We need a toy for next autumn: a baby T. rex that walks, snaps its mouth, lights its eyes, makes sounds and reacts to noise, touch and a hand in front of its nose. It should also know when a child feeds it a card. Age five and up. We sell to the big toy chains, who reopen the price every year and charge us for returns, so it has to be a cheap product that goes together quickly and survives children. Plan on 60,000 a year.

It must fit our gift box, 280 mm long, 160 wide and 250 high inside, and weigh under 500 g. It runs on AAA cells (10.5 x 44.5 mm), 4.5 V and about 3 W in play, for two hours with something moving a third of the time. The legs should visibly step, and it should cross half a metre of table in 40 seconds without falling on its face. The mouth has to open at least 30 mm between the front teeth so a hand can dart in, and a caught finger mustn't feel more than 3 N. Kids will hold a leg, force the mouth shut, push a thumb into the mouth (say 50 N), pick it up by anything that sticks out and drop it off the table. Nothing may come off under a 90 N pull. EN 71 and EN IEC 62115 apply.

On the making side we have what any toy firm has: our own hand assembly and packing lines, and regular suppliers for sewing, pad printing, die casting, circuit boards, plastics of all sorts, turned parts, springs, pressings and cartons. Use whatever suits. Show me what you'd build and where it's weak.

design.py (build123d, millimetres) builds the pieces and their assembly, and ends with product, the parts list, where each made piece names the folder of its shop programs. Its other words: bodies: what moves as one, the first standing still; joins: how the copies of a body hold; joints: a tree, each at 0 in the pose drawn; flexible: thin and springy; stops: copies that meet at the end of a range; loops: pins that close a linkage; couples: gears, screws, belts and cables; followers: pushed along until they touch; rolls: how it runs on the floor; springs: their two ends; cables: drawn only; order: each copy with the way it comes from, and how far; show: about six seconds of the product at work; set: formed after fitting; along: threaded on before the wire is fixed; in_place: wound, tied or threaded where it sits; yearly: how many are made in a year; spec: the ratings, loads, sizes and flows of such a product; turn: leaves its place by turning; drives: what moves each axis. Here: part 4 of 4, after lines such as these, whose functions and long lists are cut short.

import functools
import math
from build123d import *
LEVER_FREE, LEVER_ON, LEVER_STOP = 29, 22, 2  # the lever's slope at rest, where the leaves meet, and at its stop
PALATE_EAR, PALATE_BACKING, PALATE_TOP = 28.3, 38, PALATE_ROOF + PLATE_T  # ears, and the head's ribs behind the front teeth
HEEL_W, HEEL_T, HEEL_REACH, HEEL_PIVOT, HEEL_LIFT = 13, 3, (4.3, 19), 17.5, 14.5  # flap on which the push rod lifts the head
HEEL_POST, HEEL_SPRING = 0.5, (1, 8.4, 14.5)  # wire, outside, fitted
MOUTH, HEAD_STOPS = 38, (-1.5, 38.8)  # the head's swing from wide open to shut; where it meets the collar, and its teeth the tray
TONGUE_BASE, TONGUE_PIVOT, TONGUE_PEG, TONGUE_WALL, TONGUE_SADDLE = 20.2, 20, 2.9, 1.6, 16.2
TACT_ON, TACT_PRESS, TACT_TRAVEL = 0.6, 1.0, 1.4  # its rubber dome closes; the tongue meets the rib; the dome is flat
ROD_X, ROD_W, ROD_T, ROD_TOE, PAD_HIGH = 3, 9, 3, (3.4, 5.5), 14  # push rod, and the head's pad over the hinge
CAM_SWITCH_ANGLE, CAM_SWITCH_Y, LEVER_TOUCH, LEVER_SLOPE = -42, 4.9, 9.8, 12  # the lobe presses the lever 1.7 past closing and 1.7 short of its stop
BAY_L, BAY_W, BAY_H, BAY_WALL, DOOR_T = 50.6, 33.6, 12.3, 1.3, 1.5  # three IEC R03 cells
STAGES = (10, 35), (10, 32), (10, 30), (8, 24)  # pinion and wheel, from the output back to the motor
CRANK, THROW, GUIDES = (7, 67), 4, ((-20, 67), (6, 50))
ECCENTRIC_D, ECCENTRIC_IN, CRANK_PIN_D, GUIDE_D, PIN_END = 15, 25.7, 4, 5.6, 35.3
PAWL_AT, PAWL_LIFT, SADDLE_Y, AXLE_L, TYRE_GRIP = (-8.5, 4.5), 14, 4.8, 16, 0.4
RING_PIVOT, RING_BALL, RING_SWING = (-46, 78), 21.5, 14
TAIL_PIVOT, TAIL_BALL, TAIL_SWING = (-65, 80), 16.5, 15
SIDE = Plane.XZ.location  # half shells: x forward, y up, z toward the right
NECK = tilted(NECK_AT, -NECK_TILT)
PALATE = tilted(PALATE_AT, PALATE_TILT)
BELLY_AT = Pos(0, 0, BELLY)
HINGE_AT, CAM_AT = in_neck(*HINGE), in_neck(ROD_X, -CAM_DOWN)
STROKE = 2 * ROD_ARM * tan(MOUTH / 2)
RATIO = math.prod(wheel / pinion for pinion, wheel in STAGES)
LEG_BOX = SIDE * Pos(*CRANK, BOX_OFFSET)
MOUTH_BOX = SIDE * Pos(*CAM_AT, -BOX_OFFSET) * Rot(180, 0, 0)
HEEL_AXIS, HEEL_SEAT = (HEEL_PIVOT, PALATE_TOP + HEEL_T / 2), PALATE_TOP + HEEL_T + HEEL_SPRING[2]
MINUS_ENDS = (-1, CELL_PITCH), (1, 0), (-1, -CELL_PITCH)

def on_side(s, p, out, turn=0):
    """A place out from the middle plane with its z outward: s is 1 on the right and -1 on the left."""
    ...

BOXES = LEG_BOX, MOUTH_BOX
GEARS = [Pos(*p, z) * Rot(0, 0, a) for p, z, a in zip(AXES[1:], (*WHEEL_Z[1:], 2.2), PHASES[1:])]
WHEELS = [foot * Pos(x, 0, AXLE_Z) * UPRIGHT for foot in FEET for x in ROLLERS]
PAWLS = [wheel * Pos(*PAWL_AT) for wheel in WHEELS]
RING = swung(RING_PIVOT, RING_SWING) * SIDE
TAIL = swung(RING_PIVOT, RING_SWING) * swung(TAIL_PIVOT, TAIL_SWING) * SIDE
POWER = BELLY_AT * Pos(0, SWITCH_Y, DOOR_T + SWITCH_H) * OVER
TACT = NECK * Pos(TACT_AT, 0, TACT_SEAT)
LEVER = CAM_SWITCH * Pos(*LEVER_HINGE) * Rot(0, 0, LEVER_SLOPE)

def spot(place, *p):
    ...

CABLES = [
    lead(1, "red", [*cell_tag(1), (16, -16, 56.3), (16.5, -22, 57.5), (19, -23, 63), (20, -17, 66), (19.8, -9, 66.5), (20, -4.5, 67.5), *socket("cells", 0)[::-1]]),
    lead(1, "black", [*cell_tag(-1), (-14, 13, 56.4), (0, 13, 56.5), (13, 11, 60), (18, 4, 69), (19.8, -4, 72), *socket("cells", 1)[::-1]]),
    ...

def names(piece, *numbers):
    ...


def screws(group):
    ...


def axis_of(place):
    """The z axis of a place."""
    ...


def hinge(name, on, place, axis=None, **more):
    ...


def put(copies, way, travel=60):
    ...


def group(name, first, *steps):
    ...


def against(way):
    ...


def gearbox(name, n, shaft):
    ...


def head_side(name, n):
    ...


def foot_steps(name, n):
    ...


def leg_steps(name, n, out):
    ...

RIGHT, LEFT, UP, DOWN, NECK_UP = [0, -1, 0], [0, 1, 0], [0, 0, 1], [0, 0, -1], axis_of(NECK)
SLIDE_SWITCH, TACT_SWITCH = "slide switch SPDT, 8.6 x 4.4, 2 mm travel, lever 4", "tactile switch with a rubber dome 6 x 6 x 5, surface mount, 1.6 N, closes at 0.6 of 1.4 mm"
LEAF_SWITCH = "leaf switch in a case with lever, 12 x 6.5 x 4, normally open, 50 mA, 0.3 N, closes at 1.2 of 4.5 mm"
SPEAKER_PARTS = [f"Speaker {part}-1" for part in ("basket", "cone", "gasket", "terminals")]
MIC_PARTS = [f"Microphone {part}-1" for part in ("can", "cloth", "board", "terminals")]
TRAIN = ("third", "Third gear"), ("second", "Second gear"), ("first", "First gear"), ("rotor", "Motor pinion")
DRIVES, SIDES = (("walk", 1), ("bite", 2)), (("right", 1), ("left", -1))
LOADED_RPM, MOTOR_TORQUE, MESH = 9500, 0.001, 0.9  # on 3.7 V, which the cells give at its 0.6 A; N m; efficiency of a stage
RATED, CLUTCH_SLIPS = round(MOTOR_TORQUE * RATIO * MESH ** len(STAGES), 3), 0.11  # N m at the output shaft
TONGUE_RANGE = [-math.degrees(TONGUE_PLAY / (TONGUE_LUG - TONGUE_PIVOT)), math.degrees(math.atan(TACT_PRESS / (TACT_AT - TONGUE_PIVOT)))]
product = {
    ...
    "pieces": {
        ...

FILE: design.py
        "Cable tie": {"bought": "cable tie 2.5 x 100", "material": "PA6", "finish": "white plastic", "grams": 0.15},
        "Infrared emitter": {"bought": "infrared LED 3 mm, 940 nm, 1.3 V 50 mA, dark tinted case", "material": "epoxy", "finish": "#1c1830 plastic", "grams": 0.12},
        "Infrared receiver": {"bought": "infrared phototransistor 3 mm, 940 nm, daylight filter", "material": "epoxy", "finish": "black plastic", "grams": 0.12},
        "Power switch": {"bought": SLIDE_SWITCH, "material": "steel", "finish": "zinc steel", "grams": 0.4},
        "Power slider": {"bought": SLIDE_SWITCH, "material": "PA6", "finish": "black plastic", "grams": 0.02},
        "Tongue switch": {"bought": TACT_SWITCH, "material": "PA6", "finish": "black plastic", "grams": 0.2},
        "Tongue button": {"bought": TACT_SWITCH, "material": "PA6", "finish": "black plastic", "grams": 0.02},
        "Cam switch": {"bought": LEAF_SWITCH, "material": "pbt", "finish": "black plastic", "grams": 0.45},
        "Cam switch terminals": {"bought": LEAF_SWITCH, "material": "brass", "finish": "silver-plated", "grams": 0.023},
        "Cam switch lever": {"bought": LEAF_SWITCH, "material": "stainless steel 301", "finish": "stainless steel", "grams": 0.1}},
    "bodies": {
        "torso": ["Torso left-1"],
        # An output gear turns with its shaft only until the clutch slips
        **{name: [*more, f"Output gear-{n}", f"Clutch-{n}", f"Clutch spring-{n}", *names("Bush", 2 * n - 1, 2 * n)]
           for (name, n), more in zip(DRIVES, (["Leg shaft-1", *names("Eccentric", 1, 2)], ["Cam shaft-1", "Cam-1"]))},
        **{f"{name} {stage}": [f"{gear}-{n}"] + [f"Motor shaft-{n}"] * (stage == "rotor") for name, n in DRIVES for stage, gear in TRAIN},
        **{f"{name} leg": [f"Leg frame {name}-1", f"Thigh {name}-1", f"Foot-{n}", f"Sole-{n}", f"Middle claw-{n}", *names("Side claw", 2 * n - 1, 2 * n),
                           *names("Axle", 2 * n - 1, 2 * n), *screws(f"{name} sole"), *screws(f"{name} thigh")] for name, n in (("right", 1), ("left", 2))},
        **{f"roller {k}": [f"Roller-{k}", f"Tyre-{k}"] for k in range(1, 5)},
        **{f"pawl {k}": [f"Pawl-{k}"] for k in range(1, 5)},
        "head": ["Head left-1", "Head right-1", "Head crest-1", "Palate-1", *MIC_PARTS, "Cable tie-1", "Touch plate-1", "Head board-1", "Eye right-1", "Eye left-1", "Heel spring-1", "Washer screw-5",
                 *names("Infrared receiver", 1, 2), *names("Infrared emitter", 1, 2),
                 *names("Eye cup", 1, 2), *names("Eye board", 1, 2), *names("Nostril", 1, 2), *names("Long screw", 1, 2, 3, 4), *screws("head"), *screws("head board")],
        "heel": ["Heel-1"], "push rod": ["Push rod-1"], "tongue": ["Tongue-1"], "tongue button": ["Tongue button-1"], "cam switch": ["Cam switch lever-1"], "power": ["Power slider-1"],
        "tail ring": ["Tail ring left-1", "Tail ring right-1", *screws("ring")],
        "tail": ["Tail left-1", "Tail right-1", *screws("tail")]},
    "joins": [
        # Gear pins, hinge pin and the hubs on the hexagon shafts are only a push fit: flats carry the torque, and the lid, the head or the leg shuts each in
        *[[f"Gear pin-{k}", f"Gear case-{(k + 2) // 3}", "press"] for k in range(1, 7)],
        *[[f"Motor pinion-{n}", f"Motor shaft-{n}", "press"] for n in (1, 2)],
        *[[f"Motor-{n}", f"Gear case-{n}", "snap"] for n in (1, 2)],
        *[[claw, f"Foot-{n}", "glue"] for n in (1, 2) for claw in (f"Middle claw-{n}", *names("Side claw", 2 * n - 1, 2 * n))],
        ["Touch plate-1", "Head left-1", "glue"], ["Cable tie-2", "Neck plate-1", "tie"],
        *[["Leg shaft-1", copy, "press"] for copy in names("Bush", 1, 2) + names("Eccentric", 1, 2) + ["Clutch-1"]],
        *[["Cam shaft-1", copy, "press"] for copy in names("Bush", 3, 4) + ["Cam-1", "Clutch-2"]],
        *[[f"Roller-{k}", f"Tyre-{k}", "press"] for k in range(1, 5)],
        ["Hinge pin-1", "Collar-1", "press"], ["Microphone can-1", "Palate-1", "glue"], ["Cable tie-1", "Palate-1", "tie"], ["Tooth tray-1", "Jaw-1", "glue"],
        ["Door insert-1", "Cell box-1", "press"],  # it is knurled and melted in
        ["Tongue switch-1", "Jaw-1", "glue"], ["Nostril-1", "Head right-1", "glue"], ["Nostril-2", "Head left-1", "glue"],
        *[[f"Infrared {lamp}-{n}", f"Nostril-{n}", "glue"] for lamp in ("receiver", "emitter") for n in (1, 2)],
        ["Right arm outer-1", "Right arm inner-1", "glue"], ["Left arm outer-1", "Left arm inner-1", "glue"],
        ["Right arm inner-1", "Torso right-1", "glue"], ["Left arm inner-1", "Torso left-1", "glue"],
        ["Cell spring-1", "End contact-2", "solder"], ["Cell spring-2", "Bridge contact-1", "solder"], ["Cell spring-3", "Bridge contact-2", "solder"]],
    "joints": [
        hinge("walk", "torso", LEG_BOX, LEFT), hinge("bite", "torso", MOUTH_BOX, LEFT),
        *[hinge(f"{name} {stage}", "torso", BOXES[n - 1] * place, LEFT) for name, n in DRIVES for (stage, _), place in zip(TRAIN, GEARS)],
        *[{"name": f"{name} leg", "type": "slide", "on": "torso", "moves": f"{name} leg", "at": list(on_side(s, GUIDES[0], PIN_END - 2).position), "axis": [1, 0, 0],
           "range": sorted((0, -2 * s * THROW))} for name, s in SIDES],
        *[hinge(f"roller {k + 1}", ("right leg", "left leg")[k // 2], place, LEFT) for k, place in enumerate(WHEELS)],
        *[hinge(f"pawl {k + 1}", ("right leg", "left leg")[k // 2], place, LEFT, range=[-PAWL_LIFT, 0]) for k, place in enumerate(PAWLS)],
        {"name": "push rod", "type": "slide", "on": "torso", "moves": "push rod", "at": list(spot(NECK, ROD_X, 0, 5)), "axis": NECK_UP, "range": [-STROKE, 0]},
        hinge("head", "torso", SIDE * Pos(*HINGE_AT), LEFT, range=list(HEAD_STOPS)),
        hinge("heel", "head", PALATE * SIDE * Pos(*HEEL_AXIS), LEFT, range=[0, HEEL_LIFT]),
        hinge("cam switch", "torso", LEVER, range=[LEVER_STOP - LEVER_SLOPE, LEVER_FREE - LEVER_SLOPE]),
        hinge("tongue", "torso", NECK * Pos(TONGUE_PIVOT, 0, TONGUE_BASE), LEFT, range=TONGUE_RANGE, holds_by="hand"),
        {"name": "tongue button", "type": "slide", "on": "torso", "moves": "tongue button", "at": list(spot(TACT, 0, 0, 3)), "axis": NECK_UP, "range": [-TACT_TRAVEL, 0]},
        {"name": "power", "type": "slide", "on": "torso", "moves": "power", "at": list(spot(POWER, -1, 0, 4)), "axis": [1, 0, 0], "range": [0, 2]},
        hinge("tail ring", "torso", SIDE * Pos(*RING_PIVOT), UP, range=[-2 * RING_SWING, 0]),
        hinge("tail", "tail ring", RING * Pos(*TAIL_PIVOT), UP, range=[-2 * TAIL_SWING, 0])],
    "stops": [{"joint": "head", "at": HEAD_STOPS[0], "between": ["Head right-1", "Collar-1"]},
              {"joint": "head", "at": HEAD_STOPS[1], "between": ["Palate-1", "Tooth tray-1"]},
              {"joint": "tongue", "at": TONGUE_RANGE[1], "between": ["Tongue-1", "Jaw-1"]},
              {"joint": "heel", "at": 0, "between": ["Heel-1", "Palate-1"]},
              {"joint": "tail ring", "at": 0, "between": ["Tail ring right-1", "Torso right-1"]},
              {"joint": "tail ring", "at": -2 * RING_SWING, "between": ["Tail ring left-1", "Torso left-1"]},
              {"joint": "tail", "at": 0, "between": ["Tail right-1", "Tail ring right-1"]},
              {"joint": "tail", "at": -2 * TAIL_SWING, "between": ["Tail left-1", "Tail ring left-1"]}],
    "loops": [{"between": [f"{name} leg", "walk"], "type": "slot", "at": list(on_side(s, (CRANK[0] + s * THROW, CRANK[1]), PIN_END - 2).position), "axis": LEFT, "along": UP} for name, s in SIDES],
    "springs": [{"copy": "Heel spring-1", "from": ["heel", list(spot(PALATE, HEEL_POST, 0, PALATE_TOP + HEEL_T))], "to": ["head", list(spot(PALATE, HEEL_POST, 0, HEEL_SEAT))]}],
    "rolls": {"along": [1, 0, 0], "wheels": [[f"roller {k}", f"Tyre-{k}"] for k in range(1, 5)]},
    "couples": [{"follows": f"{name} {stage}", "drive": f"{name} {before}".strip(), "ratio": -wheel / pinion, "between": [f"{gear}-{n}", f"{driver}-{n}"]}
                for name, n in DRIVES for (before, driver), (stage, gear), (pinion, wheel) in zip([("", "Output gear"), *TRAIN], TRAIN, STAGES)],
    "followers": [{"joint": "push rod", "between": ["Push rod-1", "Cam-1"], "toward": -1},
                  {"joint": "head", "between": ["Heel-1", "Push rod-1"], "toward": 1},
                  {"joint": "cam switch", "between": ["Cam switch lever-1", "Cam-1"], "toward": 1},
                  {"joint": "tongue button", "between": ["Tongue button-1", "Tongue-1"], "toward": 1},
                  *[{"joint": f"pawl {k}", "between": [f"Pawl-{k}", f"Roller-{k}"], "toward": 1} for k in range(1, 5)]],
    "drives": [{"joint": name, "by": [f"Motor-{n}", f"Motor shaft-{n}"], "rated": RATED, "peak": CLUTCH_SLIPS, "speed": round(6 * LOADED_RPM / RATIO)} for name, n in DRIVES],
    # Supply: three AAA cells, 4.5 V (red and black wires), through a transistor that blocks reversed cells and a second that switches on.
    # The slide switch (green) only grounds the second one's gate. It is the stop: it cuts everything.
    # Motor rail, 4.5 V: a resettable fuse that holds 0.5 A and trips at 1 A, under the 1.3 A of a stalled motor. The motors run in turn, at 0.25 to 0.6 A for seconds, 0.95 A while a clutch slips.
    # Leg motor (orange and brown): a 5 A transistor with a flyback diode and a shunt, by which the controller cuts it at 0.7 A.
    # Its JST PH plug has three ways, the middle one empty, so it can't be swapped with the mouth motor's, which has two.
    # Mouth motor (orange and brown): a 4 A half bridge that brakes it on the cam switch (grey); it is cut if the switch doesn't change in 2 s.
    # Second rail, 4.5 V, with its own 0.5 A fuse: a full bridge for the loudspeaker (yellow; pulses of 0.55 A, 0.1 A and 0.45 W in the mean), and a step-up converter.
    # 3.3 V, 100 mA, from a regulator behind that converter, which holds it while the cells dip to 1.8 V: controller, sound memory, tongue switch (white) and the head.
    # The neck's loom, plugged at both ends: 3.3 V, ground, red, blue, infrared out and in, touch and sound.
    # The head board has the microphone's amplifier (white), the touch chip (green, to the foil) and the emitters' transistor; each head half has one plug
    # for its eye (red, black, blue), emitter and receiver (violet).
    "cables": CABLES,
    "order": [
        *gearbox("leg box", 1, "Leg shaft-1"), *gearbox("mouth box", 2, "Cam shaft-1"),
        *[group(f"contact {k}", [plate], put(f"Cell spring-{k}", (-s, 0, 0))) for k, plate, (s, _) in zip((1, 2, 3), ("End contact-2", "Bridge contact-1", "Bridge contact-2"), MINUS_ENDS)],
        group("cell box", ["Cell box-1"], put("Door insert-1", UP), put(["Power switch-1", "Power slider-1"], UP), put("End contact-1", DOWN), *[put(f"@contact {k}", DOWN) for k in (1, 2, 3)]),
        group("jaw", ["Jaw-1"], put(["Tongue switch-1", "Tongue button-1"], NECK_UP), put("Tongue-1", NECK_UP), put("Tooth tray-1", NECK_UP)),
        group("neck plate", ["Neck plate-1"], {"put": ["Cable tie-2"], "in_place": "tied"}),
        group("neck", ["Collar-1"], put("Hinge pin-1", RIGHT), put("@neck plate", against(NECK_UP)), put(screws("collar"), against(NECK_UP)), put("@jaw", NECK_UP),
              put(names("Long screw", 5, 6), against(NECK_UP)), put("Push rod-1", NECK_UP)),
        *[group(f"{name} arm", [f"{name} arm inner-1"], put(f"{name} arm outer-1", out)) for name, out in (("Right", RIGHT), ("Left", LEFT))],
        *head_side("right", 1), *head_side("left", 2),
        group("palate", ["Palate-1"], *[put(copy, axis_of(PALATE)) for copy in (MIC_PARTS, "Heel-1", "Heel spring-1", "Washer screw-5")]),
        *foot_steps("right", 1), *foot_steps("left", 2),
        {"put": ["Torso left-1"]},
        *[put(copy, RIGHT, 90) for copy in ("@cell box", "@mouth box", "@leg box", ["Cam switch-1", "Cam switch terminals-1", "Cam switch lever-1"], "Main board-1", SPEAKER_PARTS, "@neck", "Back crest-1", "Torso right-1", screws("torso"))],
        put("Tail ring left-1", against(axis_of(RING))), put("Tail ring right-1", axis_of(RING)), put(screws("ring"), axis_of(RING)),
        put("Tail left-1", against(axis_of(TAIL))), put("Tail right-1", axis_of(TAIL)), put(screws("tail"), axis_of(TAIL)),
        put("@left head", LEFT), *[put(copy, RIGHT, 90) for copy in ("Head crest-1", "@palate")],
        {"put": ["Cable tie-1"], "in_place": "tied"}, put("@right head", RIGHT, 90), put(screws("head"), RIGHT, 90),
        *leg_steps("right", 1, RIGHT), *leg_steps("left", 2, LEFT),
        {"put": names("Cell", 1, 2, 3), "path": [[0, 0, -14], [150, 0, 0]]},
        {"put": ["Cell door-1"], "turn": {"at": list(spot(BELLY_AT, -BAY_L / 2, 0, DOOR_T)), "axis": LEFT, "angle": 12}, "path": [[1.5, 0, -0.2], [0, 0, -5], [150, 0, 0]]},
        put("Door screw-1", DOWN),
        put("@Right arm", RIGHT), put("@Left arm", LEFT)],  # cemented after the last test, since the right one covers a screw of the torso
    "show": [{"light": True, "seconds": 0.4},
             {"move": {"walk": 1440, "roll": 16 * THROW}, "seconds": 2.8, "steady": True},
             {"move": {"bite": 360}, "seconds": 0.7, "steady": True},
             {"move": {"tongue": TONGUE_RANGE[1]}, "seconds": 0.4}, {"move": {"tongue": 0}, "seconds": 0.3},
             {"move": {"bite": 1080}, "seconds": 1.4, "steady": True}],
    "spec": {"size": [None, 140, 220], "grams": 450, "volts": 4.5, "watts": 3, "run_hours": 2}}  # the mass is an estimate
